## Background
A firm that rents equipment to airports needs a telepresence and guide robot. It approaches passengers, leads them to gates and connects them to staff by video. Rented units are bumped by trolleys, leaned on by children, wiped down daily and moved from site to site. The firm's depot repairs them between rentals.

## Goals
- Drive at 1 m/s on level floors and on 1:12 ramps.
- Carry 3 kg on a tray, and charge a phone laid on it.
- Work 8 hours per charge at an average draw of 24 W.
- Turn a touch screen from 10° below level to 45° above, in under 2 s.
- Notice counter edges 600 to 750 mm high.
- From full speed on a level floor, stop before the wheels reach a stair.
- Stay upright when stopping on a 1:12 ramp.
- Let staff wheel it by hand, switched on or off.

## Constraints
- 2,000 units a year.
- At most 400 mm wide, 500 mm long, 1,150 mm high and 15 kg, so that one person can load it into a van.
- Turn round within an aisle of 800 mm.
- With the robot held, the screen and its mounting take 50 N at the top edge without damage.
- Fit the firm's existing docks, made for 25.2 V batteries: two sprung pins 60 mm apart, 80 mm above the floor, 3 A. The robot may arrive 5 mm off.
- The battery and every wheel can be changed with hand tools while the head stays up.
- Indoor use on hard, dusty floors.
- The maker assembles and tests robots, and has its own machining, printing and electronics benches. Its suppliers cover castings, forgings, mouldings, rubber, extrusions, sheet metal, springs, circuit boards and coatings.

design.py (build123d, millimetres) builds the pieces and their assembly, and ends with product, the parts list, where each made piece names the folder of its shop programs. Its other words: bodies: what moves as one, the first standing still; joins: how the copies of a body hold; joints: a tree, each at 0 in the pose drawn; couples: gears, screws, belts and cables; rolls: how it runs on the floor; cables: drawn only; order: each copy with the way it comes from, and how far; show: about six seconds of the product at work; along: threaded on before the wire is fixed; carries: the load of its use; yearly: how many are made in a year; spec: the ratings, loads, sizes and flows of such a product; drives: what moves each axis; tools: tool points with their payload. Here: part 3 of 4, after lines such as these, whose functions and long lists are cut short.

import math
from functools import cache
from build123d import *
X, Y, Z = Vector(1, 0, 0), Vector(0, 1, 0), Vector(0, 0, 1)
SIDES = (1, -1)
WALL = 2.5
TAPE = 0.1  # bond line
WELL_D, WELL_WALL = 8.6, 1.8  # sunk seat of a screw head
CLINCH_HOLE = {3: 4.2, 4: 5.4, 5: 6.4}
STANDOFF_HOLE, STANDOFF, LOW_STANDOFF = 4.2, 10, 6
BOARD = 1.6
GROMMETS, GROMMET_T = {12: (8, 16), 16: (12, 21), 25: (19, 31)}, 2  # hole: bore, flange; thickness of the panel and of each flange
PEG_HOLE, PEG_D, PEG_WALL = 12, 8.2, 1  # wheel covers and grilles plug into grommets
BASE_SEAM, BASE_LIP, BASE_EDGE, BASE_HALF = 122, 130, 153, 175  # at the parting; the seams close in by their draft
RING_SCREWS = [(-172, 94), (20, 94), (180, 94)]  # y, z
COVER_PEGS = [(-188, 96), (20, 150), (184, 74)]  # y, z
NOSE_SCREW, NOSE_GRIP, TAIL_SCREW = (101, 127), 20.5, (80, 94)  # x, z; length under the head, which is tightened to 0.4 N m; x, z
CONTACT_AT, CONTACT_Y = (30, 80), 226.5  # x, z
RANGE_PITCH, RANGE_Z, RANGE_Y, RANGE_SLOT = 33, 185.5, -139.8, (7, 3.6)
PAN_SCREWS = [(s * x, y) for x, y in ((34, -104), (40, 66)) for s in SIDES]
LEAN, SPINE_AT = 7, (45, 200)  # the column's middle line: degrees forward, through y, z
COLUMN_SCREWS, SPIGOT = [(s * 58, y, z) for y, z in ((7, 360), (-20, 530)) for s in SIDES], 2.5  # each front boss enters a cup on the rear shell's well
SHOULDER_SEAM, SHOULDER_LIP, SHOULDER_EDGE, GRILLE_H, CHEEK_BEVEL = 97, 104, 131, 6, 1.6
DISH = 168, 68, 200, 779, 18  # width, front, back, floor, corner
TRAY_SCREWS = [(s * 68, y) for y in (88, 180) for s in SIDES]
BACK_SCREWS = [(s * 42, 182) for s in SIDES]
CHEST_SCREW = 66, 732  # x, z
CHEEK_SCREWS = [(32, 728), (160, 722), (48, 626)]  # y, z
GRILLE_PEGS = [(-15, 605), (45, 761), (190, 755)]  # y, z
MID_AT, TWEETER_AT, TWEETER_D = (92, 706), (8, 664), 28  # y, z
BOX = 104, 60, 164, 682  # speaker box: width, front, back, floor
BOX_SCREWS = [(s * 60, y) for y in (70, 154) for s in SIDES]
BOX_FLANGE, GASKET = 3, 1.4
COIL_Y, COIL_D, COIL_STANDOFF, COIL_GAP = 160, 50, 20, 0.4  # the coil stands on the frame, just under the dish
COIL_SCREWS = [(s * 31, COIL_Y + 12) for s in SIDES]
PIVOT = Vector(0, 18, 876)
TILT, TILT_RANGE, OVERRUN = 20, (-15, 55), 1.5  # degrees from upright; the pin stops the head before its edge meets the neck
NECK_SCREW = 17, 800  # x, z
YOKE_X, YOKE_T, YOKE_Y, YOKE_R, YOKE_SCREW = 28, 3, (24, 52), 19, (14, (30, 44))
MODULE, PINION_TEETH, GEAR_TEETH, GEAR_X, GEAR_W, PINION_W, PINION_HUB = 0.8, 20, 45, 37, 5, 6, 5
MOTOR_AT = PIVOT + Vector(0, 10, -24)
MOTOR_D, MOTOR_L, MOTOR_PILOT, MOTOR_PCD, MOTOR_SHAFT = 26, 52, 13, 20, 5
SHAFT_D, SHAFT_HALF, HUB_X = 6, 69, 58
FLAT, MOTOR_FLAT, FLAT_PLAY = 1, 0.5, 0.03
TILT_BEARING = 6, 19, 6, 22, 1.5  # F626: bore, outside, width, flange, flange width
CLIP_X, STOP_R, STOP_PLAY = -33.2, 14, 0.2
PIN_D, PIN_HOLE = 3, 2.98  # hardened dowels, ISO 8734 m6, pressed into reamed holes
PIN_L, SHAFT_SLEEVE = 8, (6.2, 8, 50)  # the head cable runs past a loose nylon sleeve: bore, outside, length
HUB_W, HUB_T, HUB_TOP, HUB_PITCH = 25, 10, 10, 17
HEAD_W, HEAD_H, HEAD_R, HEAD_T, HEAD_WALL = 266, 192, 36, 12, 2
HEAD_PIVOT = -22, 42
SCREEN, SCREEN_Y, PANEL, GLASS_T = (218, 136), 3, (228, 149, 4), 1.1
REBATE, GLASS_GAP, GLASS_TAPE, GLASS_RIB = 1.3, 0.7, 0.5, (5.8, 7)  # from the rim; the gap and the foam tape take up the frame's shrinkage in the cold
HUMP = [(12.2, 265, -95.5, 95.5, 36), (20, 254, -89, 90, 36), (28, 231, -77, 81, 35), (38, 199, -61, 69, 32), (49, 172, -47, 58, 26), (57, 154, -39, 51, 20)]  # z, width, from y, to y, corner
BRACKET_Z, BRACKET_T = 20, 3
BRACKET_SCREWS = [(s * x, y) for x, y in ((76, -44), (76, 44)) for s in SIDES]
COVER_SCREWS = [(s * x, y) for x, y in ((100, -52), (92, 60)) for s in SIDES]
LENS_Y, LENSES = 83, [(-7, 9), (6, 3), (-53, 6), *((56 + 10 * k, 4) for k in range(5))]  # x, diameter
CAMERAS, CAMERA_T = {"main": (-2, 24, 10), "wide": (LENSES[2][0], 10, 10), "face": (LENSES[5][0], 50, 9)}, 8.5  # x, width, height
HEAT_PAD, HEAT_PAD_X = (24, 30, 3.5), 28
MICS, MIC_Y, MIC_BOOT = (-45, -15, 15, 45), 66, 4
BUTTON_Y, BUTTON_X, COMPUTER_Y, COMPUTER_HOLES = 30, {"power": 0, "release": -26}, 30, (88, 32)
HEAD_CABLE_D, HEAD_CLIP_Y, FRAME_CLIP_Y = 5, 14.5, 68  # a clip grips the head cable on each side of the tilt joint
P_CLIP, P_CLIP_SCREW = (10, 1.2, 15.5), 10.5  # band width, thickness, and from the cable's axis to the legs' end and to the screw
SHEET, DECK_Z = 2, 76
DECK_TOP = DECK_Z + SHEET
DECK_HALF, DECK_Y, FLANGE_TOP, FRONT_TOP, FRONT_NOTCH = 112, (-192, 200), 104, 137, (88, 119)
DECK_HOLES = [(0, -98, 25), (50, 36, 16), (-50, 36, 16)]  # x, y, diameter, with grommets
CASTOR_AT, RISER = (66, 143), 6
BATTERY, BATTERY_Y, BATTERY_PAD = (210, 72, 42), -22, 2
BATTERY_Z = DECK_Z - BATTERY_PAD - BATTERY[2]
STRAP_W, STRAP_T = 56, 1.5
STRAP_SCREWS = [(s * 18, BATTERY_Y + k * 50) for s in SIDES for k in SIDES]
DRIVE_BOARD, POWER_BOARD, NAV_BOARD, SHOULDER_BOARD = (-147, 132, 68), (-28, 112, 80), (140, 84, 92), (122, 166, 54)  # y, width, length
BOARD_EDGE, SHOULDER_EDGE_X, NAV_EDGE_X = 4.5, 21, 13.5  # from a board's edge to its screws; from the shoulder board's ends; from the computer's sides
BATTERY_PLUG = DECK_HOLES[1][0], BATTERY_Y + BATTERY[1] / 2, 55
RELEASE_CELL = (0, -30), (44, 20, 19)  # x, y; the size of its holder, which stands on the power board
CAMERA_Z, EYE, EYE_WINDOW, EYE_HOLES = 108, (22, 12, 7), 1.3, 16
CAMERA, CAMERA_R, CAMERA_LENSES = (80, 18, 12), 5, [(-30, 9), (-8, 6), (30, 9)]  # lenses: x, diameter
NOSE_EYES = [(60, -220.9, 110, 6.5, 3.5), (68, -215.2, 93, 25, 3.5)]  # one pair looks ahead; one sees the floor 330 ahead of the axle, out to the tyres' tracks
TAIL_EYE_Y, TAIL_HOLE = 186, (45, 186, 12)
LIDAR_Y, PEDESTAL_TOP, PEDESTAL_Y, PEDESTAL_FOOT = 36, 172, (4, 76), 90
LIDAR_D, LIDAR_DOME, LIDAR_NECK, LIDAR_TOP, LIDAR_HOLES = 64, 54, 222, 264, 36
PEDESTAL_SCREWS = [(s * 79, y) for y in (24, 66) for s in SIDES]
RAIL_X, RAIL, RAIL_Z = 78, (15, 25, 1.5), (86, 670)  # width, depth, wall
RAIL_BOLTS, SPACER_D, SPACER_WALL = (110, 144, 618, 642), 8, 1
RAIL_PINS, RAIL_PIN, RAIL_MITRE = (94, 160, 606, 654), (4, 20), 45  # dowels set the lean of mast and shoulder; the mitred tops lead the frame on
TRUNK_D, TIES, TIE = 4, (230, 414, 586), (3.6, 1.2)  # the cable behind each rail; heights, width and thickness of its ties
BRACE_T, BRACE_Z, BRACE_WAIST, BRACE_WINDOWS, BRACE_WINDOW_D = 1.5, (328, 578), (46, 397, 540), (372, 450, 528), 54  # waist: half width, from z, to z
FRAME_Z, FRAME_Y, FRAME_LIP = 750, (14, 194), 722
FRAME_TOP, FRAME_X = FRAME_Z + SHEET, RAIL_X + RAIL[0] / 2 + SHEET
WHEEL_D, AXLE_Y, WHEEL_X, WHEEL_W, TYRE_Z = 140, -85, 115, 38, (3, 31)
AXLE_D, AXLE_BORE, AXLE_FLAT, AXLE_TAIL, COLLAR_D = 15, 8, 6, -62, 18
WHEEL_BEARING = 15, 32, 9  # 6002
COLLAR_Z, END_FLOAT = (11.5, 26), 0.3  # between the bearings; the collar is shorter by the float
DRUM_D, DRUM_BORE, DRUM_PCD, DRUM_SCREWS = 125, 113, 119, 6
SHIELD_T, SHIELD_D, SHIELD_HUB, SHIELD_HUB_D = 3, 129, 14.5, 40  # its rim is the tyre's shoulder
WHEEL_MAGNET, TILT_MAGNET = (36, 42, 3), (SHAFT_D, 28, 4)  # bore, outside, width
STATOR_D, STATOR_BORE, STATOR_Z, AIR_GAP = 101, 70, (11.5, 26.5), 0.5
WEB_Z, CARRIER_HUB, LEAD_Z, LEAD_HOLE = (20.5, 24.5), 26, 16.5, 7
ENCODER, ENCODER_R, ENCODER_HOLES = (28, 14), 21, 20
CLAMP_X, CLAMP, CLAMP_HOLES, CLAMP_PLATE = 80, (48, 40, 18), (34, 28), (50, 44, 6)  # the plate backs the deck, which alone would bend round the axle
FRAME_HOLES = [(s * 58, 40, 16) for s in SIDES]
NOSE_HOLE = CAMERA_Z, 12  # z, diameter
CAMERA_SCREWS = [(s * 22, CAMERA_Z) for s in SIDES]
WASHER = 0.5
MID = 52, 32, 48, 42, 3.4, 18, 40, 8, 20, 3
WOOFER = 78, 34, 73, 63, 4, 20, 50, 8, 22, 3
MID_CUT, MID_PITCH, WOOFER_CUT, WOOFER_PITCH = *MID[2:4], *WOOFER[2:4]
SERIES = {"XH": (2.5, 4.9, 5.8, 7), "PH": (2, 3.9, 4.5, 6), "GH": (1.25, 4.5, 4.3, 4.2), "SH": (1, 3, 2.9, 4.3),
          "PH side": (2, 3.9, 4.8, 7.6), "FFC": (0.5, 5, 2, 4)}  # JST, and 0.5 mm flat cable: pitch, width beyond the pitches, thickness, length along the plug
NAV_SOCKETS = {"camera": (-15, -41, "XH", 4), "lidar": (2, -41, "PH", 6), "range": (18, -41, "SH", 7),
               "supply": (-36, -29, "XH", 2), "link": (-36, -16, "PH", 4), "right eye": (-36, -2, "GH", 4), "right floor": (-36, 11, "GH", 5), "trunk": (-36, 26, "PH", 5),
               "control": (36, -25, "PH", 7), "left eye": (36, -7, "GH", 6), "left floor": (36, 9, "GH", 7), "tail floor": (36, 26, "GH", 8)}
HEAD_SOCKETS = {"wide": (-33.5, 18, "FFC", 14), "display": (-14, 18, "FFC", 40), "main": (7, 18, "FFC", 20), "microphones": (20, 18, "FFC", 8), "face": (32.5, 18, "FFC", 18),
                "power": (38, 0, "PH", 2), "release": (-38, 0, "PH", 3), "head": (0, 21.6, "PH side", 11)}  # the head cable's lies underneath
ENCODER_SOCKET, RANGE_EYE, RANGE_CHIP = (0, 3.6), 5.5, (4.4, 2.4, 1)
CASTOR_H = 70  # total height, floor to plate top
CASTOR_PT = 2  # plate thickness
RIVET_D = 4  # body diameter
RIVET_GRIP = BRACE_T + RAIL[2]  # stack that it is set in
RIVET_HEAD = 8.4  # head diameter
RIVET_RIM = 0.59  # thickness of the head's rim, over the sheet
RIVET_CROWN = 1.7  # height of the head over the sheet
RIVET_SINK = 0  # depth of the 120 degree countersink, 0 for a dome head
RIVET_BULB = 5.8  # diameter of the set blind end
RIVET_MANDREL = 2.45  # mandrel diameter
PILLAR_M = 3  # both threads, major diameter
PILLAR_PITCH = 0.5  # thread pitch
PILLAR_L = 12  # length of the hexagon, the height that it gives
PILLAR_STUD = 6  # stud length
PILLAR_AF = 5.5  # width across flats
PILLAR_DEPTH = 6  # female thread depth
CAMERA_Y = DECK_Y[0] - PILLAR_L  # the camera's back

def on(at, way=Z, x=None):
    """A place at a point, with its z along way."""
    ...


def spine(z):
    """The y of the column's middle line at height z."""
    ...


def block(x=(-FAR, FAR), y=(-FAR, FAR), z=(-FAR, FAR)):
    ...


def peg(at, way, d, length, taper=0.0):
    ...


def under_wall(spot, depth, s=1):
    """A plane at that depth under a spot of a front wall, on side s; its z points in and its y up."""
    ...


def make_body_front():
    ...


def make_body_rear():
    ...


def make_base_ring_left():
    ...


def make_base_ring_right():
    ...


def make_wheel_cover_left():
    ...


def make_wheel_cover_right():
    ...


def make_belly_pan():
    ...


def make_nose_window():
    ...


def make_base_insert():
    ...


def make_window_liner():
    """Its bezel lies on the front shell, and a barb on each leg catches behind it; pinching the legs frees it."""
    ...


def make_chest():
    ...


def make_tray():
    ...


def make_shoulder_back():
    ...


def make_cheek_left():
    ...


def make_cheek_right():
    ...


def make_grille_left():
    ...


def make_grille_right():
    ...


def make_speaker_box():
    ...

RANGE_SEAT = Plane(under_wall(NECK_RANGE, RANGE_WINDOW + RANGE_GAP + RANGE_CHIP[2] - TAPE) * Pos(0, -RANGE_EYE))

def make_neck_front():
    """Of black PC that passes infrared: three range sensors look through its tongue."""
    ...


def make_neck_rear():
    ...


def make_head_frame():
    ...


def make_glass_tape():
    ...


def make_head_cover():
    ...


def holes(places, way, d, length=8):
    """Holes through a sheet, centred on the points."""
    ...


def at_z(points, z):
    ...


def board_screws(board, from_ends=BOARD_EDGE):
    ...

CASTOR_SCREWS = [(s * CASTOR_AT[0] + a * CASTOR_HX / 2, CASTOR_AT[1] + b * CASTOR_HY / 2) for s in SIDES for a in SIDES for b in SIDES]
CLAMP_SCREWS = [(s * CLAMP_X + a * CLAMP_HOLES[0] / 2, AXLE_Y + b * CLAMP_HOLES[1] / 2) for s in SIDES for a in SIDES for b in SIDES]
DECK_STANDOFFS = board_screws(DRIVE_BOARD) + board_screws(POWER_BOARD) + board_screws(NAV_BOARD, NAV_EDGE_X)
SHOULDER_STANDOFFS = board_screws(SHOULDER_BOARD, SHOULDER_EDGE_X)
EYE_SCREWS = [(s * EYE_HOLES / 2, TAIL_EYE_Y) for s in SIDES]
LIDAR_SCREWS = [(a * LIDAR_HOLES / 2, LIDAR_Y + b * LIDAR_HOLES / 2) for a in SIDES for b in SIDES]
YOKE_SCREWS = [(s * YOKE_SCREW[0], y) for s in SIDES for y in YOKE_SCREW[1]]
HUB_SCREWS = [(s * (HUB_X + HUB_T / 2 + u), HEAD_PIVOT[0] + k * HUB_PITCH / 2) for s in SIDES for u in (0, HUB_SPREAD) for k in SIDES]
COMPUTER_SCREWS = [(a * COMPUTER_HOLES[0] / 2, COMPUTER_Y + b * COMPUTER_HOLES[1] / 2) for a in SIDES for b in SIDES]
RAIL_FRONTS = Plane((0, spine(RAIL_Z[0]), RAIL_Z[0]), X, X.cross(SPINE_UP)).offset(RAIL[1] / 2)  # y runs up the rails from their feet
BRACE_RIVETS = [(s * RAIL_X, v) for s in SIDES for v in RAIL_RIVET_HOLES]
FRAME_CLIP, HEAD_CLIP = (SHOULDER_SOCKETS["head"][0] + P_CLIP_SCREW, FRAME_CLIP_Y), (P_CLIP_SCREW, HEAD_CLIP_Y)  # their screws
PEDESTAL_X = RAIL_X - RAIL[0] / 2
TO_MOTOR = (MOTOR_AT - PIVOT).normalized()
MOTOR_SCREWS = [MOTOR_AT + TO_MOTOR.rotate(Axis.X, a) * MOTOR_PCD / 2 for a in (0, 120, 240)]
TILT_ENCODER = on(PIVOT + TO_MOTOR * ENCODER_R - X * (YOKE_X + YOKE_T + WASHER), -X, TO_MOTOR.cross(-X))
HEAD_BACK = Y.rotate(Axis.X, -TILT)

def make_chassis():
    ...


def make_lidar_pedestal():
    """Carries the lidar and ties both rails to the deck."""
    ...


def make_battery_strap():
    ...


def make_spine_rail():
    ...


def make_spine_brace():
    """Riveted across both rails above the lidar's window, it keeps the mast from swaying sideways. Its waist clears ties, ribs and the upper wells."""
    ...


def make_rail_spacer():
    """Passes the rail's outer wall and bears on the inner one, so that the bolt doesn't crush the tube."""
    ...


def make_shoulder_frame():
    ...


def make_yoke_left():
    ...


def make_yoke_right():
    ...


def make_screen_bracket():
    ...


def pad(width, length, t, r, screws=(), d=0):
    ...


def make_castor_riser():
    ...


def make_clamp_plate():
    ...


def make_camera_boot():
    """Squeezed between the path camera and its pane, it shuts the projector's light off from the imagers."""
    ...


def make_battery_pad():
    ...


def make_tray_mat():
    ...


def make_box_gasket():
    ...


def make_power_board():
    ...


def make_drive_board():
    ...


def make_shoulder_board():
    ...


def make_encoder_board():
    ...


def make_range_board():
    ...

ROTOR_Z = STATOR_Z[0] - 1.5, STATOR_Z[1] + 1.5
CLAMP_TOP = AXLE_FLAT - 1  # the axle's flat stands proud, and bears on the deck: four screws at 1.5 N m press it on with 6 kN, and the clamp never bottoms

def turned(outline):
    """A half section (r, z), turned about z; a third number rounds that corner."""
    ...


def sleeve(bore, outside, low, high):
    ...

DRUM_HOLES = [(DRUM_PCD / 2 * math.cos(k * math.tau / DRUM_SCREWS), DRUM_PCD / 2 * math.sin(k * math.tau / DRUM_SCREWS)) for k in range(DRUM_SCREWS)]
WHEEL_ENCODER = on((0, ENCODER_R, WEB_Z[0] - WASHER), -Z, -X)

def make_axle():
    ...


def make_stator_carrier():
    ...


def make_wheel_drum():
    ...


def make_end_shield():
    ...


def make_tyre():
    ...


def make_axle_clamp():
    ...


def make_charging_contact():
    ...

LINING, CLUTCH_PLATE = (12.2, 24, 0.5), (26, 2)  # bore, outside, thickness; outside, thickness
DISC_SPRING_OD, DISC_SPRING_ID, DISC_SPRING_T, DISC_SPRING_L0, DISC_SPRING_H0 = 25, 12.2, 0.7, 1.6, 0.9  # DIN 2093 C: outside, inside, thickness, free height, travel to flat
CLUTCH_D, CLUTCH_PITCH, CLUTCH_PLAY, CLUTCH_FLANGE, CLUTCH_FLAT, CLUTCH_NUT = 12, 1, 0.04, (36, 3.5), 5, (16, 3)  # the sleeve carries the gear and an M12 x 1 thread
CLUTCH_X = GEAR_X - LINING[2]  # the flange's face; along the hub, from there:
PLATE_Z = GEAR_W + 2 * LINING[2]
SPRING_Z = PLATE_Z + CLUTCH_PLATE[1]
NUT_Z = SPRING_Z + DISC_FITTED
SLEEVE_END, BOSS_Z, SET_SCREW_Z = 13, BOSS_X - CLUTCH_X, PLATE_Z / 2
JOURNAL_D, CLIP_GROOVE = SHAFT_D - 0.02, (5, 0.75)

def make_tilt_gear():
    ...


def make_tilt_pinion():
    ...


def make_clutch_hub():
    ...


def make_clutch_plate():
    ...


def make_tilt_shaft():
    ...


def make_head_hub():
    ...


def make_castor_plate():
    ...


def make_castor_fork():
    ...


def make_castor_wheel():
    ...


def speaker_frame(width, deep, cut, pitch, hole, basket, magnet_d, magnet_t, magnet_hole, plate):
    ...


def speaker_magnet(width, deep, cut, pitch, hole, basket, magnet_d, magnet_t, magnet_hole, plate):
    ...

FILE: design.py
def speaker_cone(width, deep, cut, pitch, hole, basket, magnet_d, magnet_t, magnet_hole, plate):
    a, c, low, roll = cut / 2 - 1.5, magnet_hole / 2 - 1.4, -basket + 2.5, 0.08 * width
    with BuildPart() as cone:
        with BuildSketch(Plane.XZ):  # edge, half-round roll, cone and dust cap: one curve drawn twice, 0.4 mm apart
            with BuildLine():
                for z in (0.8, 1.2):
                    Line((a + 1.5, z), (a - 0.5, z))
                    ThreePointArc((a - 0.5, z), (a - 0.5 - roll / 2, z + 0.35 * roll), (a - 0.5 - roll, z))
                    Line((a - 0.5 - roll, z), (c, low + z))
                    ThreePointArc((c, low + z), (c / 2, low + z + 0.26 * c), (0, low + z + 0.35 * c))
                Line((a + 1.5, 0.8), (a + 1.5, 1.2))
                Line((0, low + 0.35 * c + 0.8), (0, low + 0.35 * c + 1.2))
            make_face()
        revolve(axis=Axis.Z)
        with BuildSketch(Plane.XY.offset(0.8)):  # the card ring that holds the edge down
            Circle(width / 2 - 0.5)
            Circle(a + 0.5, mode=Mode.SUBTRACT)
            with GridLocations(pitch, pitch, 2, 2):
                Circle(hole, mode=Mode.SUBTRACT)
        extrude(amount=1.2)
    return cone.part


def speaker_terminals(width, deep, cut, pitch, hole, basket, magnet_d, magnet_t, magnet_hole, plate):
    inner = magnet_d / 2 - 0.9
    long = min(cut / 2 - 0.8, magnet_d / 2 + 8) - inner  # so that the tags pass the cut-out
    with BuildPart() as terminals:
        with Locations((0, -inner, -basket)):
            Box(10, 2.8, 1, align=(Align.CENTER, Align.MAX, Align.MAX))  # fibre board under the bowl's floor
        with Locations((-3, -inner, -basket - 1), (3, -inner, -basket - 1)):
            Box(2.4, long, 0.5, align=(Align.CENTER, Align.MAX, Align.MAX))
    return terminals.part


def make_wheel_stator():
    low, high = STATOR_Z
    with BuildPart() as stack:
        add(sleeve(STATOR_BORE, STATOR_D, low, high))
        with Locations((0, 0, (low + high) / 2)), PolarLocations(STATOR_D / 2, 27):
            Box(3, 2, high - low, mode=Mode.SUBTRACT)  # slot mouths
    return stack.part


def make_end_winding():
    with BuildPart() as coils:
        with BuildSketch():
            with PolarLocations(43, 27):
                RectangleRounded(10, 7.6, 2.5)
        extrude(amount=5)
        add(sleeve(76, 80, 0, 2))  # links between the coils
    return coils.part


def make_wheel_rotor():
    with BuildPart() as magnets:
        add(sleeve(STATOR_D + 2 * AIR_GAP, DRUM_BORE - 0.04, *ROTOR_Z))
        with Locations((0, 0, sum(ROTOR_Z) / 2)), PolarLocations(STATOR_D / 2 + AIR_GAP, 30):
            Box(5, 1, ROTOR_Z[1] - ROTOR_Z[0], mode=Mode.SUBTRACT)  # between the magnets
    return magnets.part


def make_gearmotor():
    with BuildPart() as case:
        add(turned([(MOTOR_SHAFT / 2 + 0.05, 1.5), (MOTOR_PILOT / 2, 1.5), (MOTOR_PILOT / 2, 0), (MOTOR_D / 2, 0), (MOTOR_D / 2, -26), (MOTOR_D / 2 - 0.4, -26.5), (MOTOR_D / 2, -27),
                    (MOTOR_D / 2, 1 - MOTOR_L), (MOTOR_D / 2 - 1, -MOTOR_L), (0, -MOTOR_L), (0, -8), (MOTOR_SHAFT / 2 + 0.05, -8)]))
        with Locations((0, 0, -2.5)), PolarLocations(MOTOR_PCD / 2, 3):
            Cylinder(1, 5, mode=Mode.SUBTRACT)
    return case.part


def make_gearmotor_shaft():
    with BuildPart() as shaft:
        add(peg((0, 0, -7.9), Z, MOTOR_SHAFT - 0.02, GEAR_X + PINION_W - YOKE_X + 7.9))
        add(block(x=(MOTOR_SHAFT / 2 - MOTOR_FLAT, 9), z=(GEAR_X - PINION_HUB - YOKE_X, 30)), mode=Mode.SUBTRACT)
    return shaft.part


def make_tilt_bearing_outer():
    _, outside, width, flange, rim = TILT_BEARING
    return turned([(5.3, rim - width), (outside / 2, rim - width), (outside / 2, 0), (flange / 2, 0), (flange / 2, rim), (6.4, rim), (6.4, rim - 0.4), (5.3, rim - 0.4)])


def make_disc_spring():
    with BuildPart() as disc:
        with BuildSketch(Plane.XZ):  # the cone's section; T is measured upright, so that L0 = H0 + T
            Polygon((DISC_SPRING_OD / 2, 0), (DISC_SPRING_OD / 2, DISC_SPRING_T), (DISC_SPRING_ID / 2, DISC_SPRING_L0), (DISC_SPRING_ID / 2, DISC_SPRING_H0), align=None)
            fillet(vertices(), 0.12 * DISC_SPRING_T)
        revolve(axis=Axis.Z)
    return disc.part


def make_clutch_nut():
    outside, high = CLUTCH_NUT
    with BuildPart() as nut:
        add(sleeve(CLUTCH_D, outside, 0, high))
        add(block(x=(-1, 1), z=(high - 1.2, high)), mode=Mode.SUBTRACT)  # slots for a peg spanner
    return nut.part


def make_charging_coil():
    with BuildPart() as unit:
        add(pad(72, COIL_D, BOARD, 4, [(x, y - COIL_Y) for x, y in COIL_SCREWS], 3.2))
        add(peg((0, 0, BOARD), Z, COIL_D - 1, DISH[3] - WALL - COIL_GAP - FRAME_Z - COIL_STANDOFF - BOARD))
    return unit.part


def make_lidar():
    with BuildPart() as case:
        add(turned([(0, PEDESTAL_TOP), (LIDAR_D / 2, PEDESTAL_TOP), (LIDAR_D / 2, LIDAR_NECK - 4), (LIDAR_D / 2 - 3, LIDAR_NECK), (8.1, LIDAR_NECK), (8.1, LIDAR_NECK - 12), (0, LIDAR_NECK - 12)]))
        add([peg((x, y - LIDAR_Y, PEDESTAL_TOP), Z, 3, 6) for x, y in LIDAR_SCREWS], mode=Mode.SUBTRACT)
    return case.part


def make_lidar_turret():
    with BuildPart() as turret:
        add(peg((0, 0, LIDAR_NECK + 0.6), Z, LIDAR_DOME, LIDAR_TOP - LIDAR_NECK - 0.6))
        fillet(turret.edges().sort_by(Axis.Z)[-1], 21)
        add(peg((0, 0, LIDAR_NECK - 11.9), Z, 16, 13))
        add([peg((s * 9, -22, LIDAR_NECK + 14), -Y, 11, 10) for s in SIDES], mode=Mode.SUBTRACT)  # sender and receiver
    return turret.part


def module(size, r=1.0, lenses=(), threads=(), depth=6):
    """A boxed module on z = 0, with lenses (x, diameter) in its top and tapped holes (x, diameter) in its base."""
    with BuildPart() as case:
        add(pad(*size, r))
        for x, d in lenses:
            add(peg((x, 0, size[2] - 0.6), Z, d, 1), mode=Mode.SUBTRACT)
        for x, d in threads:
            add(peg((x, 0, 0), Z, d, depth), mode=Mode.SUBTRACT)
    return case.part


def computer(width, length, screws, sink, fins):
    with BuildPart() as board:
        add(pad(width, length, BOARD, 3, screws, 3.2))
        with Locations((0, 0, BOARD)):
            Box(*sink, align=(Align.CENTER, Align.CENTER, Align.MIN))
        with Locations((0, 0, BOARD + 0.3 * sink[2])), GridLocations(sink[0] / fins, 1, fins - 1, 1):
            Box(2.6, sink[1], sink[2], align=(Align.CENTER, Align.CENTER, Align.MIN), mode=Mode.SUBTRACT)
    return board.part


def socket(series, poles):
    """It stands on z = 0 and opens upward; the slot in one wall takes the plug's key, or a flat cable's latch."""
    pitch, ends, thick, length = SERIES[series]
    width = pitch * (poles - 1) + ends
    with BuildPart() as shroud:
        Box(width, thick, length, align=(Align.CENTER, Align.CENTER, Align.MIN))
        with BuildSketch(Plane.XY.offset(length)):
            Rectangle(width - 1.2, thick - 1.2)
            with Locations((0, -thick / 2)):
                Rectangle(width - ends + 0.8, thick)
        extrude(amount=1.5 - length, mode=Mode.SUBTRACT)
    return shroud.part


def make_navigation_computer():
    with BuildPart() as unit:
        add(computer(*NAV_BOARD[1:], board_screws((0, *NAV_BOARD[1:]), NAV_EDGE_X), (46, 52, 20), 10))
        add([on((x, y, BOARD), Z, Y * math.copysign(1, x) if abs(x) > abs(y) else X) * socket(*kind) for x, y, *kind in NAV_SOCKETS.values()])
    return unit.part


def head_socket(name):
    """Its place on the head computer: flat cables come in over the upper edge, the buttons' leads from behind, the head cable from below."""
    x, y, series, _ = HEAD_SOCKETS[name]
    half = SERIES[series][2] / 2
    return {"FFC": on((x, y, BOARD + half), Y, X), "PH": on((x, y, BOARD), Z, Y), "PH side": on((x, y, -half), -Y, X)}[series]


def make_head_computer():
    with BuildPart() as unit:
        add(computer(100, 44, [(x, y - COMPUTER_Y) for x, y in COMPUTER_SCREWS], (60, 26, 11), 12))
        add([head_socket(name) * socket(*kind) for name, (_, _, *kind) in HEAD_SOCKETS.items()])
    return unit.part


def make_pillar_standoff():
    up, down = (Align.CENTER, Align.CENTER, Align.MIN), (Align.CENTER, Align.CENTER, Align.MAX)
    with BuildPart() as standoff:
        Cylinder(0.59 * PILLAR_AF, PILLAR_L, align=up)
        chamfer(standoff.edges().filter_by(GeomType.CIRCLE), 0.08 * PILLAR_AF)  # turned ends, which cut the hexagon's corners
        with BuildSketch():
            RegularPolygon(PILLAR_AF / 2, 6, major_radius=False, rotation=30)
        extrude(amount=PILLAR_L, mode=Mode.INTERSECT)
        with Locations((0, 0, PILLAR_L)):
            Cylinder(PILLAR_M / 2, PILLAR_DEPTH, align=down, mode=Mode.SUBTRACT)  # female thread, at its major diameter
        Cylinder(PILLAR_M / 2 - 0.65 * PILLAR_PITCH, 1.5 * PILLAR_PITCH, align=down)  # undercut
        with Locations((0, 0, -1.5 * PILLAR_PITCH)):
            Cylinder(PILLAR_M / 2, PILLAR_STUD - 1.5 * PILLAR_PITCH, align=down)  # stud
        chamfer(standoff.edges().group_by(Axis.Z)[0], 0.6 * PILLAR_PITCH)
    return standoff.part


def make_rivet_body():
    bore, back = RIVET_MANDREL / 2, -RIVET_GRIP
    with BuildPart() as body:
        with BuildSketch(Plane.XZ):
            with BuildLine():
                Polyline((RIVET_HEAD / 2, RIVET_RIM), (RIVET_HEAD / 2, 0), (RIVET_D / 2, -RIVET_SINK), (RIVET_D / 2, back))
                Spline((RIVET_D / 2, back), (RIVET_BULB / 2, back - 0.4 * RIVET_D), (0.54 * RIVET_D, back - RIVET_D), tangents=((1, 0), (-0.2, -1)))  # swollen by the mandrel
                Polyline((0.54 * RIVET_D, back - RIVET_D), (bore, back - RIVET_D), (bore, RIVET_CROWN))
                ThreePointArc((bore, RIVET_CROWN), (0.32 * RIVET_HEAD, RIVET_RIM + 0.72 * (RIVET_CROWN - RIVET_RIM)), (RIVET_HEAD / 2, RIVET_RIM))
            make_face()
        revolve(axis=Axis.Z)
    return body.part


def make_rivet_mandrel():
    top, tail = 0.3 * RIVET_CROWN, -RIVET_GRIP - RIVET_D
    with BuildPart() as mandrel:
        with Locations((0, 0, (top + tail) / 2)):
            Cylinder(RIVET_MANDREL / 2, top - tail)  # broken off inside the head
        with Locations((0, 0, tail - 0.2 * RIVET_D)):
            Cylinder(0.46 * RIVET_D, 0.4 * RIVET_D)
        fillet(mandrel.edges().group_by(Axis.Z)[0], 0.25 * RIVET_D)
    return mandrel.part


CLIP_AXIS, CLIP_LEGS = HEAD_CABLE_D / 2 + P_CLIP[1], 2 * P_CLIP[1] + 0.2  # heights of the cable's axis and of the upper leg's top


def make_cable_clip():
    """A P-clip on z = 0, closed round a cable along y."""
    width, t, end = P_CLIP
    loop, knee, upper = CLIP_AXIS - t / 2, 1 + t / 2, CLIP_LEGS - t / 2
    fall = math.asin((CLIP_AXIS - upper - knee) / (loop + knee))
    x = (loop + knee) * math.cos(fall)
    with BuildPart() as clip:
        with BuildLine(Plane.XZ) as path:
            Line((end, t / 2), (0, t / 2))
            CenterArc((0, CLIP_AXIS), loop, -90, -270 - math.degrees(fall))
            CenterArc((x, upper + knee), knee, 180 - math.degrees(fall), 90 + math.degrees(fall))
            Line((x, upper), (end, upper))
        with BuildSketch(Plane((end, 0, t / 2), Y, -X)):
            Rectangle(width, t)
        sweep(path=path.line)
        add(holes([(P_CLIP_SCREW, 0, 0)], Z, 4.4), mode=Mode.SUBTRACT)
        fillet(clip.edges().filter_by(Axis.Z).group_by(Axis.X)[-1], 0.4 * width)
    return clip.part


def make_battery():
    x, y, z = BATTERY_PLUG
    with BuildPart() as pack:
        add(module(BATTERY, 6))
        with Locations((x, y - BATTERY_Y, z - BATTERY_Z)):  # its XT30 socket
            Box(10.4, 4, 5.4, mode=Mode.SUBTRACT)
    return pack.part

def make_touch_glass():
    edge = REBATE + GLASS_GAP
    with BuildPart() as glass:
        with BuildSketch():
            RectangleRounded(HEAD_W - 2 * edge, HEAD_H - 2 * edge, HEAD_R - edge)
            with Locations((0, SCREEN_Y)):
                Rectangle(*SCREEN, mode=Mode.SUBTRACT)
            for x, d in LENSES:
                with Locations((x, LENS_Y)):
                    Circle(d / 2, mode=Mode.SUBTRACT)
        extrude(amount=GLASS_T)
    return glass.part


def make_display_panel():
    with BuildPart() as panel:
        with BuildSketch(Plane.XY.offset(GLASS_T)):
            Rectangle(*PANEL[:2])
        extrude(amount=PANEL[2])
        with BuildSketch():
            Rectangle(*SCREEN)  # the active area
        extrude(amount=GLASS_T)
    return panel.part


def make_panel_button():
    return turned([(0, 2.5), (4.5, 2.5), (4.5, 1.5), (6.5, 1.5), (7, 0), (6, 0), (6, -12), (4.5, -12), (4.5, -17), (0, -17)])


def make_mic_array():
    with BuildPart() as bar:
        add(pad(104, 9, 2, 1))
        add([sleeve(2, MIC_BOOT, 2, 15.4).moved(Location((x, 0, 0))) for x in MICS])  # rubber boots, which end in the cover's holes
    return bar.part


def grommet(d):
    """For a hole d in a panel that lies on z = 0."""
    (bore, flange), t = GROMMETS[d], GROMMET_T
    half = [(d / 2, 0), (flange / 2, 0, 0.4 * t), (flange / 2, -t, 0.4 * t), (bore / 2, -t, 0.2 * t)]
    return turned(half + [(r, t - z, *radius) for r, z, *radius in half[::-1]])


def dowel(d, length):
    return turned([(0, 0), (d / 2, 0), (d / 2, length - d / 6), (0.457 * d, length), (0, length)])


def camera(name, lenses):
    """A camera module in its fence, in the head's frame."""
    x, width, high = CAMERAS[name]
    return on((x, LENS_Y, CAMERA_FLOOR), -Z, X) * module((width, high, CAMERA_T), 1, [(u - x, d) for u, d in lenses])


TAG_T, TAG_EYE = 0.3, 12.25


def make_solder_tag():
    with BuildPart() as tag:
        with BuildSketch():
            Circle(3.5)
            with Locations((TAG_EYE / 2, 0)):
                SlotCenterToCenter(TAG_EYE, 3.5)
            Circle(2.15, mode=Mode.SUBTRACT)
            with Locations((TAG_EYE, 0)):
                Circle(0.8, mode=Mode.SUBTRACT)
        extrude(amount=TAG_T)
    return tag.part


def make_cable_tie():
    """Drawn closed round a rail and the cable behind it."""
    (x, y), (width, t) = (RAIL[0] / 2, RAIL[1] / 2), TIE
    with BuildPart() as tie:
        with BuildSketch():
            loop = Polygon((-x, -y), (x, -y), (x, y), (1.3, y + TRUNK_D), (-1.3, y + TRUNK_D), (-x, y), align=None, mode=Mode.PRIVATE)
            offset(loop, t)
            add(loop, mode=Mode.SUBTRACT)
        extrude(amount=width / 2, both=True)
        with Locations((-x, 0, 0)):
            Box(4.6, 6.4, 6.2, align=(Align.MAX, Align.CENTER, Align.CENTER))
    return tie.part


def hexagon(flats, bore, high):
    with BuildPart() as nut:
        with BuildSketch():
            RegularPolygon(flats / 2, 6, major_radius=False)
            Circle(bore / 2, mode=Mode.SUBTRACT)
        extrude(amount=high)
    return nut.part


HEADS = {"ISO7380": {2.5: (4.7, 1.5), 3: (5.7, 1.65), 4: (7.6, 2.2), 5: (9.5, 2.75)}, "ISO7045": {2: (4, 1.6), 3: (5.6, 2.4)}, "ISO4762": {5: (8.5, 5)},
         "TAPPING": {2.2: (4.2, 1.8), 2.9: (5.5, 2.4), 3.5: (6.6, 2.9)}}
CLINCH = {4: (7.9, 2), 5: (8.7, 2)}


@cache
def standard(name):
    """A screw, clinch nut or standoff, to its standard's sizes."""
    kind, size = name.split()
    d, length = (float(v) for v in (size.lstrip("M") + "x0").split("x")[:2])
    if kind == "CLINCH":
        body, high = CLINCH[d]
        return turned([(d / 2, -0.9), (CLINCH_HOLE[d] / 2, -0.9), (CLINCH_HOLE[d] / 2, 0), (body / 2, 0), (body / 2, high), (d / 2, high)])
    if kind == "STANDOFF":
        return sleeve(d, STANDOFF_HOLE, 0, length)
    wide, high = (d, 0) if kind == "ISO4026" else HEADS[kind][d]
    crown = [(wide / 2, 0), (wide / 2, high * {"ISO7380": 0.25, "ISO4762": 0.9}.get(kind, 0.5)), (wide * (0.44 if kind == "ISO4762" else 0.3), high)] if high else []
    tip = [(0.1 * d, -length), (d / 2, 0.8 * d - length)] if kind == "TAPPING" else [(0.38 * d, -length), (d / 2, 0.12 * d - length)]
    with BuildPart() as screw:
        add(turned([(0, -length), *tip, (d / 2, 0), *crown, (0, high)]))
        with BuildSketch(Plane.XY.offset(high)):
            if kind in ("TAPPING", "ISO7045"):
                Rectangle(0.9 * d, 0.2 * d)
                Rectangle(0.2 * d, 0.9 * d)
            else:
                RegularPolygon(d * {"ISO4762": 0.4, "ISO4026": 0.25}.get(kind, 0.31), 6, major_radius=False)
        extrude(amount=-0.4 * d, mode=Mode.SUBTRACT)
    return screw.part


# ---------------------------------------------------------------- Places

WHEELS = [on((s * WHEEL_X, AXLE_Y, WHEEL_D / 2), X * s, Z) for s in SIDES]
CASTORS = [on((s * CASTOR_AT[0], CASTOR_AT[1], CASTOR_H), Z, -Y) for s in SIDES]
HEAD = on(PIVOT, HEAD_BACK, -X) * Pos(0, -HEAD_PIVOT[0], -HEAD_PIVOT[1])
HEAD_UP = Z.rotate(Axis.X, -TILT)
MID_PLACES = [on((s * SHOULDER_EDGE, *MID_AT), X * s, Y * s) for s in SIDES]
WOOFER_PLACE = on((0, (BOX[1] + BOX[2]) / 2, BOX[3]), -Z, -X)
SHOULDER_BOARD_Z, DECK_BOARD_Z, COMPUTER_Z = FRAME_Z + LOW_STANDOFF, DECK_Z + STANDOFF, BRACKET_Z + LOW_STANDOFF
MESH = math.degrees(math.atan2(TO_MOTOR.Z, TO_MOTOR.Y))  # the line of centres
PINION_TURN = MESH + 180 + 180 / PINION_TEETH + math.remainder(MESH + TILT, 360 / GEAR_TEETH) * GEAR_TEETH / PINION_TEETH  # a gap meets the gear's tooth
PINION_FLAT = Y.rotate(Axis.X, PINION_TURN - 180)
ENCODERS = [*(w * WHEEL_ENCODER for w in WHEELS), TILT_ENCODER]
BEARING_X = YOKE_X + YOKE_T
EYES = [*(Location(under_wall(spot, EYE_WINDOW + TAPE, s)) * on((0, 0, EYE[2]), -Z, X) for spot in NOSE_EYES for s in SIDES), on((0, TAIL_EYE_Y, DECK_Z), -Z, X)]
CLUTCH = on(PIVOT + X * CLUTCH_X, X, HEAD_BACK)
GROUND_AT = Vector(*PEDESTAL_SCREWS[0], DECK_TOP + SHEET)
TAG_Y = CONTACT_Y - 4 - 3.2  # behind the wall and the first nut
CAMERA_FLOOR = HEAD_T - HEAD_WALL - TAPE
PATH_CAMERA = on((0, CAMERA_Y, CAMERA_Z), -Y, X)
CLIPS = [Pos(*FRAME_CLIP, FRAME_TOP), HEAD * on((*HEAD_CLIP, BRACKET_Z), -Z, X)]  # at their screws


def each(frames, *places):
    return [frame * place for frame in frames for place in places]


def facing(points, way):
    return [on(at, way) for at in points]


def mirrored(x, places, way):
    """Places (y, z) on both sides, at x; way is 1 for outward and -1 for inward."""
    return [on((s * x, y, z), X * s * way) for s in SIDES for y, z in places]


def ends(place, y, way):
    return [on((s * place[0], y, place[1]), way) for s in SIDES]


def on_spine(heights):
    return [(spine(z), z) for z in heights]


def square(pitch, z):
    return [Pos(a * pitch / 2, b * pitch / 2, z) for a in SIDES for b in SIDES]


# Screws, clinch nuts and standoffs: the standard, and the places. Machine screws and set screws have a locking patch.
FASTENERS = {
    "Deck nut": ("CLINCH M4", facing(at_z(PAN_SCREWS + STRAP_SCREWS, DECK_TOP), Z) + facing(at_z(PEDESTAL_SCREWS, DECK_Z), -Z) + mirrored(DECK_HALF - SHEET, RING_SCREWS, -1)
                 + ends(NOSE_SCREW, DECK_Y[0] + SHEET, Y) + ends(TAIL_SCREW, DECK_Y[1] - SHEET, -Y)),
    "Castor nut": ("CLINCH M5", facing(at_z(CASTOR_SCREWS, DECK_TOP), Z)),
    "Clamp nut": ("CLINCH M5", facing(at_z(CLAMP_SCREWS, DECK_TOP + CLAMP_PLATE[2]), Z)),
    "Pedestal nut": ("CLINCH M5", mirrored(PEDESTAL_X - SHEET, on_spine(RAIL_BOLTS[:2]), -1)),
    "Rail nut": ("CLINCH M5", mirrored(PEDESTAL_X, on_spine(RAIL_BOLTS[2:]), -1)),
    "Frame nut": ("CLINCH M4", facing(at_z(TRAY_SCREWS, FRAME_Z), -Z) + facing(at_z(BACK_SCREWS + BOX_SCREWS, FRAME_TOP), Z) + mirrored(FRAME_X - SHEET, CHEEK_SCREWS, -1)),
    "Yoke nut": ("CLINCH M4", facing(at_z(YOKE_SCREWS, FRAME_TOP + YOKE_T), Z)),
    "Clip nut": ("CLINCH M4", [clip * on((0, 0, -t), -Z) for clip, t in zip(CLIPS, (SHEET, BRACKET_T))]),
    "Deck standoff": (f"STANDOFF M3x{STANDOFF}", facing(at_z(DECK_STANDOFFS, DECK_Z), Z)),
    "Frame standoff": (f"STANDOFF M3x{LOW_STANDOFF}", facing(at_z(SHOULDER_STANDOFFS, FRAME_Z), Z)),
    "Coil standoff": (f"STANDOFF M3x{COIL_STANDOFF}", facing(at_z(COIL_SCREWS, FRAME_Z), Z)),
    "Bracket standoff": (f"STANDOFF M3x{LOW_STANDOFF}", each([HEAD], *facing(at_z(COMPUTER_SCREWS, BRACKET_Z), Z))),
    "Shield screw": ("ISO7380 M2.5x8", each(WHEELS, *facing(at_z(DRUM_HOLES, 0), -Z))),
    "Encoder screw": ("ISO7380 M3x6", each(ENCODERS, *(Pos(s * ENCODER_HOLES / 2, 0, BOARD) for s in SIDES))),
    "Clamp screw": ("ISO4762 M5x30", facing(at_z(CLAMP_SCREWS, WHEEL_D / 2 + CLAMP_TOP - CLAMP[2]), -Z)),
    "Castor screw": ("ISO7380 M5x14", facing(at_z(CASTOR_SCREWS, CASTOR_H - CASTOR_PT), -Z)),
    "Strap screw": ("ISO7380 M4x8", facing(at_z(STRAP_SCREWS, DECK_Z - STRAP_T), -Z)),
    "Board screw": ("ISO7380 M3x6", facing(at_z(DECK_STANDOFFS, DECK_BOARD_Z + BOARD) + at_z(SHOULDER_STANDOFFS, SHOULDER_BOARD_Z + BOARD), Z)),
    "Coil screw": ("ISO7380 M3x6", facing(at_z(COIL_SCREWS, FRAME_Z + COIL_STANDOFF + BOARD), Z)),
    "Sensor screw": ("ISO7045 M2x6", facing(at_z(EYE_SCREWS, DECK_TOP), Z)),
    "Camera screw": ("ISO7380 M3x6", facing([(x, DECK_Y[0] + SHEET, z) for x, z in CAMERA_SCREWS], Y)),
    "Lidar screw": ("ISO7380 M3x6", facing(at_z(LIDAR_SCREWS, PEDESTAL_TOP - SHEET), -Z)),
    "Pedestal screw": ("ISO7380 M4x8", facing([GROUND_AT + Z * TAG_T, *at_z(PEDESTAL_SCREWS[1:], DECK_TOP + SHEET)], Z)),
    "Lower rail bolt": ("ISO7380 M5x20", mirrored(FRAME_X - SHEET, on_spine(RAIL_BOLTS[:2]), 1)),
    "Upper rail bolt": ("ISO7380 M5x20", mirrored(FRAME_X, on_spine(RAIL_BOLTS[2:]), 1)),
    "Nose screw": ("ISO7380 M4x25", ends(NOSE_SCREW, DECK_Y[0] - NOSE_GRIP, -Y)),
    "Tail screw": ("ISO7380 M4x8", ends(TAIL_SCREW, DECK_Y[1] + WELL_WALL, Y)),
    "Column screw": ("TAPPING 3.5x13", facing([Vector(at) + Y * WELL_WALL for at in COLUMN_SCREWS], Y)),
    "Ring screw": ("ISO7380 M4x8", mirrored(DECK_HALF + WELL_WALL, RING_SCREWS, 1)),
    "Pan screw": ("ISO7380 M4x8", facing(at_z(PAN_SCREWS, DECK_Z - WELL_WALL), -Z)),
    "Yoke screw": ("ISO7380 M4x8", facing(at_z(YOKE_SCREWS, FRAME_Z), -Z)),
    "Motor screw": ("ISO7045 M2x6", facing([at + X * BEARING_X for at in MOTOR_SCREWS], X)),
    "Gear set screw": ("ISO4026 M3x3", facing([PIVOT + X * (CLUTCH_X + SET_SCREW_Z) + HEAD_BACK * (SHAFT_D / 2 - FLAT + 3)], HEAD_BACK)),
    "Pinion set screw": ("ISO4026 M3x4", facing([MOTOR_AT + X * (GEAR_X - PINION_HUB / 2) + PINION_FLAT * (MOTOR_SHAFT / 2 - MOTOR_FLAT + 4)], PINION_FLAT)),
    "Hub set screw": ("ISO4026 M4x6", facing([PIVOT + X * s * (HUB_X + HUB_T / 2) + HEAD_BACK * (SHAFT_D / 2 - FLAT + 6) for s in SIDES], HEAD_BACK)),
    "Chest screw": ("TAPPING 3.5x13", ends(CHEST_SCREW, FRAME_Y[0] + SHEET, Y)),
    "Box screw": ("ISO7380 M4x10", facing(at_z(BOX_SCREWS, FRAME_Z - GASKET - BOX_FLANGE), -Z)),
    "Woofer screw": ("TAPPING 3.5x9.5", each([WOOFER_PLACE], *square(WOOFER_PITCH, 0.8))),
    "Speaker screw": ("TAPPING 2.9x9.5", each(MID_PLACES, *square(MID_PITCH, 0.8))),
    "Back screw": ("ISO7380 M4x8", facing(at_z(BACK_SCREWS, FRAME_Z - WELL_WALL), -Z)),
    "Tray screw": ("ISO7380 M4x8", facing(at_z(TRAY_SCREWS, FRAME_TOP + WELL_WALL), Z)),
    "Cheek screw": ("ISO7380 M4x8", mirrored(FRAME_X + WELL_WALL, CHEEK_SCREWS, 1)),
    "Neck screw": ("TAPPING 2.9x13", ends(NECK_SCREW, YOKE_Y[0] + YOKE_T + WELL_WALL, Y)),
    "Clip screw": ("ISO7380 M4x8", each(CLIPS, Pos(0, 0, CLIP_LEGS))),
    "Hub screw": ("ISO7380 M3x8", each([HEAD], *facing(at_z(HUB_SCREWS, BRACKET_Z), -Z))),
    "Computer screw": ("ISO7380 M3x6", each([HEAD], *facing(at_z(COMPUTER_SCREWS, COMPUTER_Z + BOARD), Z))),
    "Bracket screw": ("TAPPING 2.9x9.5", each([HEAD], *facing(at_z(BRACKET_SCREWS, BRACKET_Z + BRACKET_T), Z))),
    "Cover screw": ("TAPPING 2.9x9.5", each([HEAD], *facing(at_z(COVER_SCREWS, BRACKET_Z + WELL_WALL), Z))),
}

PLACES = {
    "Spine rail": [Location((s * RAIL_X, spine(RAIL_Z[0]), RAIL_Z[0]), (LEAN, 0, 90 - 90 * s)) for s in SIDES],
    "Rail spacer": mirrored(PEDESTAL_X + RAIL[2], on_spine(RAIL_BOLTS), 1),
    "Rail pin": [on((s * (RAIL_X + k * RAIL[0] / 2), spine(z), z), -X * s * k) for s in SIDES for z, k in zip(RAIL_PINS, (1, 1, -1, -1))],
    "Lead bush": each(WHEELS, on((AXLE_BORE / 2 + 0.2, 0, LEAD_Z), X)),
    "Axle clamp": [on((s * CLAMP_X, AXLE_Y, WHEEL_D / 2), X, Y) for s in SIDES],
    "Clamp plate": [Pos(s * CLAMP_X, AXLE_Y, DECK_TOP) for s in SIDES],
    "Rivet": [Location(RAIL_FRONTS) * Pos(*at, BRACE_T) for at in BRACE_RIVETS],
    "Camera standoff": facing([(x, CAMERA_Y, z) for x, z in CAMERA_SCREWS], Y),
    "Cable clip": each(CLIPS, Pos(-P_CLIP_SCREW, 0, 0)),
    "Button nut": each([HEAD], *(on((x, BUTTON_Y, HUMP[-1][0] - HEAD_WALL), -Z) for x in BUTTON_X.values())),
    "Wheel bearing": each(WHEELS, Pos(0, 0, COLLAR_Z[0] - WHEEL_BEARING[2]), Pos(0, 0, COLLAR_Z[1])),
    "End winding": each(WHEELS, on((0, 0, STATOR_Z[0]), -Z, X), Pos(0, 0, STATOR_Z[1])),
    "Encoder washer": each(ENCODERS, *(Pos(s * ENCODER_HOLES / 2, 0, -WASHER) for s in SIDES)),
    "Range board": [on((0, RANGE_Y, RANGE_Z - RANGE_EYE), -Y, X), Location(RANGE_SEAT) * on((0, 0, TAPE + BOARD), -Z, -X)],
    "Charging contact": ends(CONTACT_AT, CONTACT_Y, Y),
    "Contact nut": ends(CONTACT_AT, CONTACT_Y - 4, -Y) + ends(CONTACT_AT, TAG_Y - TAG_T, -Y),
    "Solder tag": [*(on((s * CONTACT_AT[0], TAG_Y, CONTACT_AT[1]), -Y, X * s) for s in SIDES), on(GROUND_AT, Z, -Y)],
    "Drive pin": each(WHEELS, on((-AXLE_BORE / 2 - 0.5 - PIN_L, 0, LEAD_Z), X)),
    "Cable tie": [Location((s * RAIL_X, spine(z), z), (LEAN, 0, 0)) * Rot(0, 90 - 90 * s, 0) for s in SIDES for z in TIES],
    "Peg grommet": mirrored(BASE_EDGE - WALL, COVER_PEGS, 1) + mirrored(SHOULDER_EDGE - WALL, GRILLE_PEGS, 1),
    "Tilt bearing": mirrored(BEARING_X, [(PIVOT.Y, PIVOT.Z)], 1),
    "Head hub": [on(PIVOT + X * s * (HUB_X + HUB_T / 2), HEAD_BACK, X * s) for s in SIDES],
    "Tweeter": mirrored(SHOULDER_EDGE - WALL - TAPE, [TWEETER_AT], -1),
    "Clutch lining": each([CLUTCH], Pos(0, 0, 0), Pos(0, 0, PLATE_Z - LINING[2])),
    "Heat pad": each([HEAD], *(Pos(s * HEAT_PAD_X, COMPUTER_Y, BRACKET_Z + BRACKET_T) for s in SIDES)),
    "Deck grommet": facing(at_z(DECK_HOLES[1:], DECK_Z) + at_z(FRAME_HOLES, FRAME_Z), Z),
}


def copies(places, piece):
    return [place * piece for place in places]


def fasteners(name):
    return copies(FASTENERS[name][1], standard(FASTENERS[name][0]))


if __name__ == "__main__":
    assembly = Compound(children=[
        make_body_front(),  # Body front-1
        make_body_rear(),  # Body rear-1
        make_base_ring_left(),  # Base ring left-1
        make_base_ring_right(),  # Base ring right-1
        make_wheel_cover_left(),  # Wheel cover left-1
        make_wheel_cover_right(),  # Wheel cover right-1
        make_belly_pan(),  # Belly pan-1
        make_nose_window(),  # Nose window-1
        make_base_insert(),  # Base insert-1
        make_window_liner(),  # Window liner-1
        make_chest(),  # Chest-1
        make_tray(),  # Tray-1
        make_shoulder_back(),  # Shoulder back-1
        make_cheek_left(),  # Cheek left-1
        make_cheek_right(),  # Cheek right-1
        make_grille_left(),  # Grille left-1
        make_grille_right(),  # Grille right-1
        make_speaker_box(),  # Speaker box-1
        make_neck_front(),  # Neck front-1
        make_neck_rear(),  # Neck rear-1
        make_chassis(),  # Chassis-1
        make_lidar_pedestal(),  # Lidar pedestal-1
        make_battery_strap(),  # Battery strap-1
        make_shoulder_frame(),  # Shoulder frame-1
        make_yoke_left(),  # Yoke left-1
        make_yoke_right(),  # Yoke right-1
        HEAD * make_head_frame(),  # Head frame-1
        HEAD * make_head_cover(),  # Head cover-1
        HEAD * make_screen_bracket(),  # Screen bracket-1
        HEAD * make_touch_glass(),  # Touch glass-1
        HEAD * Pos(0, 0, GLASS_T) * make_glass_tape(),  # Glass tape-1
        *copies(WHEELS, make_axle()),  # Axle
        *copies(WHEELS, make_stator_carrier()),  # Stator carrier
        *copies(WHEELS, make_wheel_drum()),  # Wheel drum
        *copies(WHEELS, make_end_shield()),  # End shield
        *copies(WHEELS, make_tyre()),  # Tyre
        *copies(WHEELS, make_wheel_stator()),  # Wheel stator
        *copies(WHEELS, make_wheel_rotor()),  # Wheel rotor
        *copies(PLACES["Spine rail"], make_spine_rail()),  # Spine rail
        *copies(PLACES["Rail spacer"], make_rail_spacer()),  # Rail spacer
        Location(RAIL_FRONTS) * make_spine_brace(),  # Spine brace-1
        *copies(PLACES["Rivet"], make_rivet_body()),  # Rivet body
        *copies(PLACES["Rivet"], make_rivet_mandrel()),  # Rivet mandrel
        *copies(PLACES["Axle clamp"], make_axle_clamp()),  # Axle clamp
        *copies(PLACES["Clamp plate"], make_clamp_plate()),  # Clamp plate
        *copies(PLACES["Cable clip"], make_cable_clip()),  # Cable clip
        *copies(PLACES["End winding"], make_end_winding()),  # End winding
        *copies(PLACES["Range board"], make_range_board()),  # Range board
        *copies(PLACES["Charging contact"], make_charging_contact()),  # Charging contact
        *copies(PLACES["Head hub"], make_head_hub()),  # Head hub
        *copies(PLACES["Solder tag"], make_solder_tag()),  # Solder tag
        *copies(PLACES["Cable tie"], make_cable_tie()),  # Cable tie
        *copies(CASTORS, make_castor_riser()),  # Castor riser
        *copies(CASTORS, make_castor_plate()),  # Castor plate
        *copies(CASTORS, make_castor_fork()),  # Castor fork
        *copies(CASTORS, make_castor_wheel()),  # Castor wheel
        *copies(ENCODERS, make_encoder_board()),  # Encoder board
        *copies(PLACES["Lead bush"], sleeve(LEAD_HOLE - 1, LEAD_HOLE - 0.04, 0, 4)),  # Lead bush
        *copies(PLACES["Encoder washer"], sleeve(3.2, 7, 0, WASHER)),  # Encoder washer
        *copies(PLACES["Wheel bearing"], sleeve(WHEEL_BEARING[0], 20.4, 0, WHEEL_BEARING[2])),  # Wheel bearing inner
        *copies(PLACES["Wheel bearing"], sleeve(20.6, WHEEL_BEARING[1], 0, WHEEL_BEARING[2]) - sleeve(20, 25, 0, 0.3) - sleeve(20, 25, WHEEL_BEARING[2] - 0.3, WHEEL_BEARING[2])),  # Wheel bearing outer
        *copies(WHEELS, sleeve(*WHEEL_MAGNET[:2], SHIELD_HUB - WHEEL_MAGNET[2], SHIELD_HUB)),  # Wheel magnet
        Pos(0, BATTERY_Y, BATTERY_Z) * make_battery(),  # Battery-1
        Pos(0, BATTERY_Y, DECK_Z - BATTERY_PAD - 1) * make_battery_pad(),  # Battery pad-1
        Pos(0, DRIVE_BOARD[0], DECK_BOARD_Z) * make_drive_board(),  # Drive board-1
        Pos(0, POWER_BOARD[0], DECK_BOARD_Z) * make_power_board(),  # Power board-1
        Pos(*RELEASE_CELL[0], DECK_BOARD_Z + BOARD) * module(RELEASE_CELL[1], 1.5),  # Release cell-1
        Pos(0, SHOULDER_BOARD[0], SHOULDER_BOARD_Z) * make_shoulder_board(),  # Shoulder board-1
        Pos(0, NAV_BOARD[0], DECK_BOARD_Z) * make_navigation_computer(),  # Navigation computer-1
        PATH_CAMERA * module(CAMERA, CAMERA_R, CAMERA_LENSES, [(x, 3) for x, _ in CAMERA_SCREWS], PILLAR_STUD + 1),  # Path camera-1
        PATH_CAMERA * Pos(0, 0, CAMERA[2]) * make_camera_boot(),  # Camera boot-1
        *copies(PLACES["Camera standoff"], make_pillar_standoff()),  # Camera standoff
        *copies(EYES, module(EYE, 2, [(-5, 6), (5, 6)], [(x, 2) for x, _ in EYE_SCREWS])),  # Proximity sensor
        Pos(0, LIDAR_Y, 0) * make_lidar(),  # Lidar-1
        Pos(0, LIDAR_Y, 0) * make_lidar_turret(),  # Lidar turret-1
        Pos(*DECK_HOLES[0][:2], DECK_Z) * grommet(DECK_HOLES[0][2]),  # Motor grommet-1
        *copies(PLACES["Deck grommet"], grommet(DECK_HOLES[1][2])),  # Deck grommet
        on((0, DECK_Y[0], NOSE_HOLE[0]), Y) * grommet(NOSE_HOLE[1]),  # Nose grommet-1
        Pos(*TAIL_HOLE[:2], DECK_Z) * grommet(TAIL_HOLE[2]),  # Tail grommet-1
        *copies(PLACES["Peg grommet"], grommet(PEG_HOLE)),  # Peg grommet
        *copies(PLACES["Drive pin"], dowel(PIN_D, PIN_L)),  # Drive pin
        *copies(PLACES["Contact nut"], hexagon(7, 4, 3.2)),  # Contact nut
        *copies(PLACES["Rail pin"], dowel(*RAIL_PIN)),  # Rail pin
        Pos(0, (DISH[1] + DISH[2]) / 2, DISH[3]) * make_tray_mat(),  # Tray mat-1
        Pos(0, 0, FRAME_Z - 2) * make_box_gasket(),  # Box gasket-1
        Pos(0, COIL_Y, FRAME_Z + COIL_STANDOFF) * make_charging_coil(),  # Charging coil-1
        *copies(MID_PLACES, speaker_frame(*MID)),  # Midrange frame
        *copies(MID_PLACES, speaker_magnet(*MID)),  # Midrange magnet
        *copies(MID_PLACES, speaker_cone(*MID)),  # Midrange cone
        *copies(MID_PLACES, speaker_terminals(*MID)),  # Midrange terminals
        WOOFER_PLACE * speaker_frame(*WOOFER),  # Woofer frame-1
        WOOFER_PLACE * speaker_magnet(*WOOFER),  # Woofer magnet-1
        WOOFER_PLACE * speaker_cone(*WOOFER),  # Woofer cone-1
        WOOFER_PLACE * speaker_terminals(*WOOFER),  # Woofer terminals-1
        *copies(PLACES["Tweeter"], turned([(0, 0.4), (10, 2), (11.5, 0), (TWEETER_D / 2, 0), (TWEETER_D / 2, 4), (9, 5), (9, 10), (0, 10)])),  # Tweeter
        on(PIVOT, X, HEAD_BACK) * make_tilt_shaft(),  # Tilt shaft-1
        on(PIVOT, X) * sleeve(*SHAFT_SLEEVE[:2], -SHAFT_SLEEVE[2] / 2, SHAFT_SLEEVE[2] / 2),  # Shaft sleeve-1
        on(PIVOT + X * GEAR_X, X, HEAD_BACK) * make_tilt_gear(),  # Tilt gear-1
        CLUTCH * make_clutch_hub(),  # Clutch hub-1
        *copies(PLACES["Clutch lining"], sleeve(*LINING[:2], 0, LINING[2])),  # Clutch lining
        CLUTCH * Pos(0, 0, PLATE_Z) * make_clutch_plate(),  # Clutch plate-1
        CLUTCH * Pos(0, 0, SPRING_Z) * make_disc_spring(),  # Disc spring-1
        CLUTCH * Pos(0, 0, NUT_Z) * make_clutch_nut(),  # Clutch nut-1
        on(MOTOR_AT + X * (GEAR_X + PINION_W), -X, PINION_FLAT) * make_tilt_pinion(),  # Tilt pinion-1
        on(MOTOR_AT + X * YOKE_X, X, TO_MOTOR) * make_gearmotor(),  # Gearmotor-1
        on(MOTOR_AT + X * YOKE_X, X, PINION_FLAT) * make_gearmotor_shaft(),  # Gearmotor shaft-1
        on(PIVOT + HEAD_UP * STOP_R + X * (CLUTCH_X - 0.2), -X) * dowel(PIN_D, PIN_L),  # Stop pin-1
        *copies(PLACES["Tilt bearing"], make_tilt_bearing_outer()),  # Tilt bearing outer
        *copies(PLACES["Tilt bearing"], sleeve(TILT_BEARING[0], 10.2, TILT_BEARING[4] - TILT_BEARING[2], TILT_BEARING[4])),  # Tilt bearing inner
        on(PIVOT + X * CLIP_X, X) * sleeve(6.4, 12, 0.1, 0.6),  # Wave washer-1
        on(PIVOT + X * CLIP_X, -X, HEAD_BACK) * (sleeve(CLIP_GROOVE[0], 11, 0, 0.7) - block(x=(-9, 0), y=(-2.05, 2.05))),  # Shaft clip-1
        on(PIVOT + X * CLIP_X, -X) * sleeve(*TILT_MAGNET[:2], 1.2, 1.2 + TILT_MAGNET[2]),  # Tilt magnet-1
        HEAD * Pos(0, SCREEN_Y, 0) * make_display_panel(),  # Display panel-1
        HEAD * Pos(0, COMPUTER_Y, COMPUTER_Z) * make_head_computer(),  # Head computer-1
        *copies(PLACES["Heat pad"], pad(*HEAT_PAD, 1)),  # Heat pad
        HEAD * camera("main", LENSES[:2]),  # Main camera-1
        HEAD * camera("wide", LENSES[2:3]),  # Wide camera-1
        HEAD * camera("face", LENSES[3:]),  # Face camera-1
        HEAD * Pos(0, MIC_Y, BRACKET_Z + BRACKET_T + TAPE) * make_mic_array(),  # Microphone array-1
        HEAD * Pos(BUTTON_X["power"], BUTTON_Y, HUMP[-1][0]) * make_panel_button(),  # Power button-1
        HEAD * Pos(BUTTON_X["release"], BUTTON_Y, HUMP[-1][0]) * make_panel_button(),  # Release button-1
        *copies(PLACES["Button nut"], hexagon(14, 12, 2.5)),  # Button nut

        *fasteners("Deck nut"),  # Deck nut
        *fasteners("Castor nut"),  # Castor nut
        *fasteners("Clamp nut"),  # Clamp nut
        *fasteners("Pedestal nut"),  # Pedestal nut
        *fasteners("Rail nut"),  # Rail nut
        *fasteners("Frame nut"),  # Frame nut
        *fasteners("Yoke nut"),  # Yoke nut
        *fasteners("Clip nut"),  # Clip nut
        *fasteners("Deck standoff"),  # Deck standoff
        *fasteners("Frame standoff"),  # Frame standoff
        *fasteners("Coil standoff"),  # Coil standoff
        *fasteners("Bracket standoff"),  # Bracket standoff
        *fasteners("Shield screw"),  # Shield screw
        *fasteners("Encoder screw"),  # Encoder screw
        *fasteners("Clamp screw"),  # Clamp screw
        *fasteners("Castor screw"),  # Castor screw
        *fasteners("Strap screw"),  # Strap screw
        *fasteners("Board screw"),  # Board screw
        *fasteners("Coil screw"),  # Coil screw
        *fasteners("Sensor screw"),  # Sensor screw
        *fasteners("Camera screw"),  # Camera screw
        *fasteners("Lidar screw"),  # Lidar screw
        *fasteners("Pedestal screw"),  # Pedestal screw
        *fasteners("Lower rail bolt"),  # Lower rail bolt
        *fasteners("Upper rail bolt"),  # Upper rail bolt
        *fasteners("Nose screw"),  # Nose screw
        *fasteners("Tail screw"),  # Tail screw
        *fasteners("Column screw"),  # Column screw
        *fasteners("Ring screw"),  # Ring screw
        *fasteners("Pan screw"),  # Pan screw
        *fasteners("Yoke screw"),  # Yoke screw
        *fasteners("Motor screw"),  # Motor screw
        *fasteners("Gear set screw"),  # Gear set screw
        *fasteners("Pinion set screw"),  # Pinion set screw
        *fasteners("Hub set screw"),  # Hub set screw
        *fasteners("Chest screw"),  # Chest screw
        *fasteners("Box screw"),  # Box screw
        *fasteners("Woofer screw"),  # Woofer screw
        *fasteners("Speaker screw"),  # Speaker screw
        *fasteners("Back screw"),  # Back screw
        *fasteners("Tray screw"),  # Tray screw
        *fasteners("Cheek screw"),  # Cheek screw
        *fasteners("Neck screw"),  # Neck screw
        *fasteners("Clip screw"),  # Clip screw
        *fasteners("Hub screw"),  # Hub screw
        *fasteners("Computer screw"),  # Computer screw
        *fasteners("Bracket screw"),  # Bracket screw
        *fasteners("Cover screw"),  # Cover screw
    ])

# ---------------------------------------------------------------- Cables


def run(d, points, body="frame"):
    """Stations along a way through corner points, each corner rounded to three diameters."""
    points = [Vector(p) for p in points]
    ways = [(b - a).normalized() for a, b in zip(points, points[1:])]
    stations = [(points[0], ways[0])]
    for corner, before, after in zip(points[1:], ways, ways[1:]):
        reach = 3.05 * d * math.tan(math.radians(before.get_angle(after)) / 2)
        stations += [(corner - before * reach, before), (corner + after * reach, after)]
    stations.append((points[-1], ways[-1]))
    return [[body, [round(v, 2) for v in at], [round(v, 4) for v in way]] for at, way in stations]


def cable(d, colour, *points, body="frame", then=()):
    return {"d": d, "finish": f"{colour} rubber", "through": run(d, points, body) + list(then)}
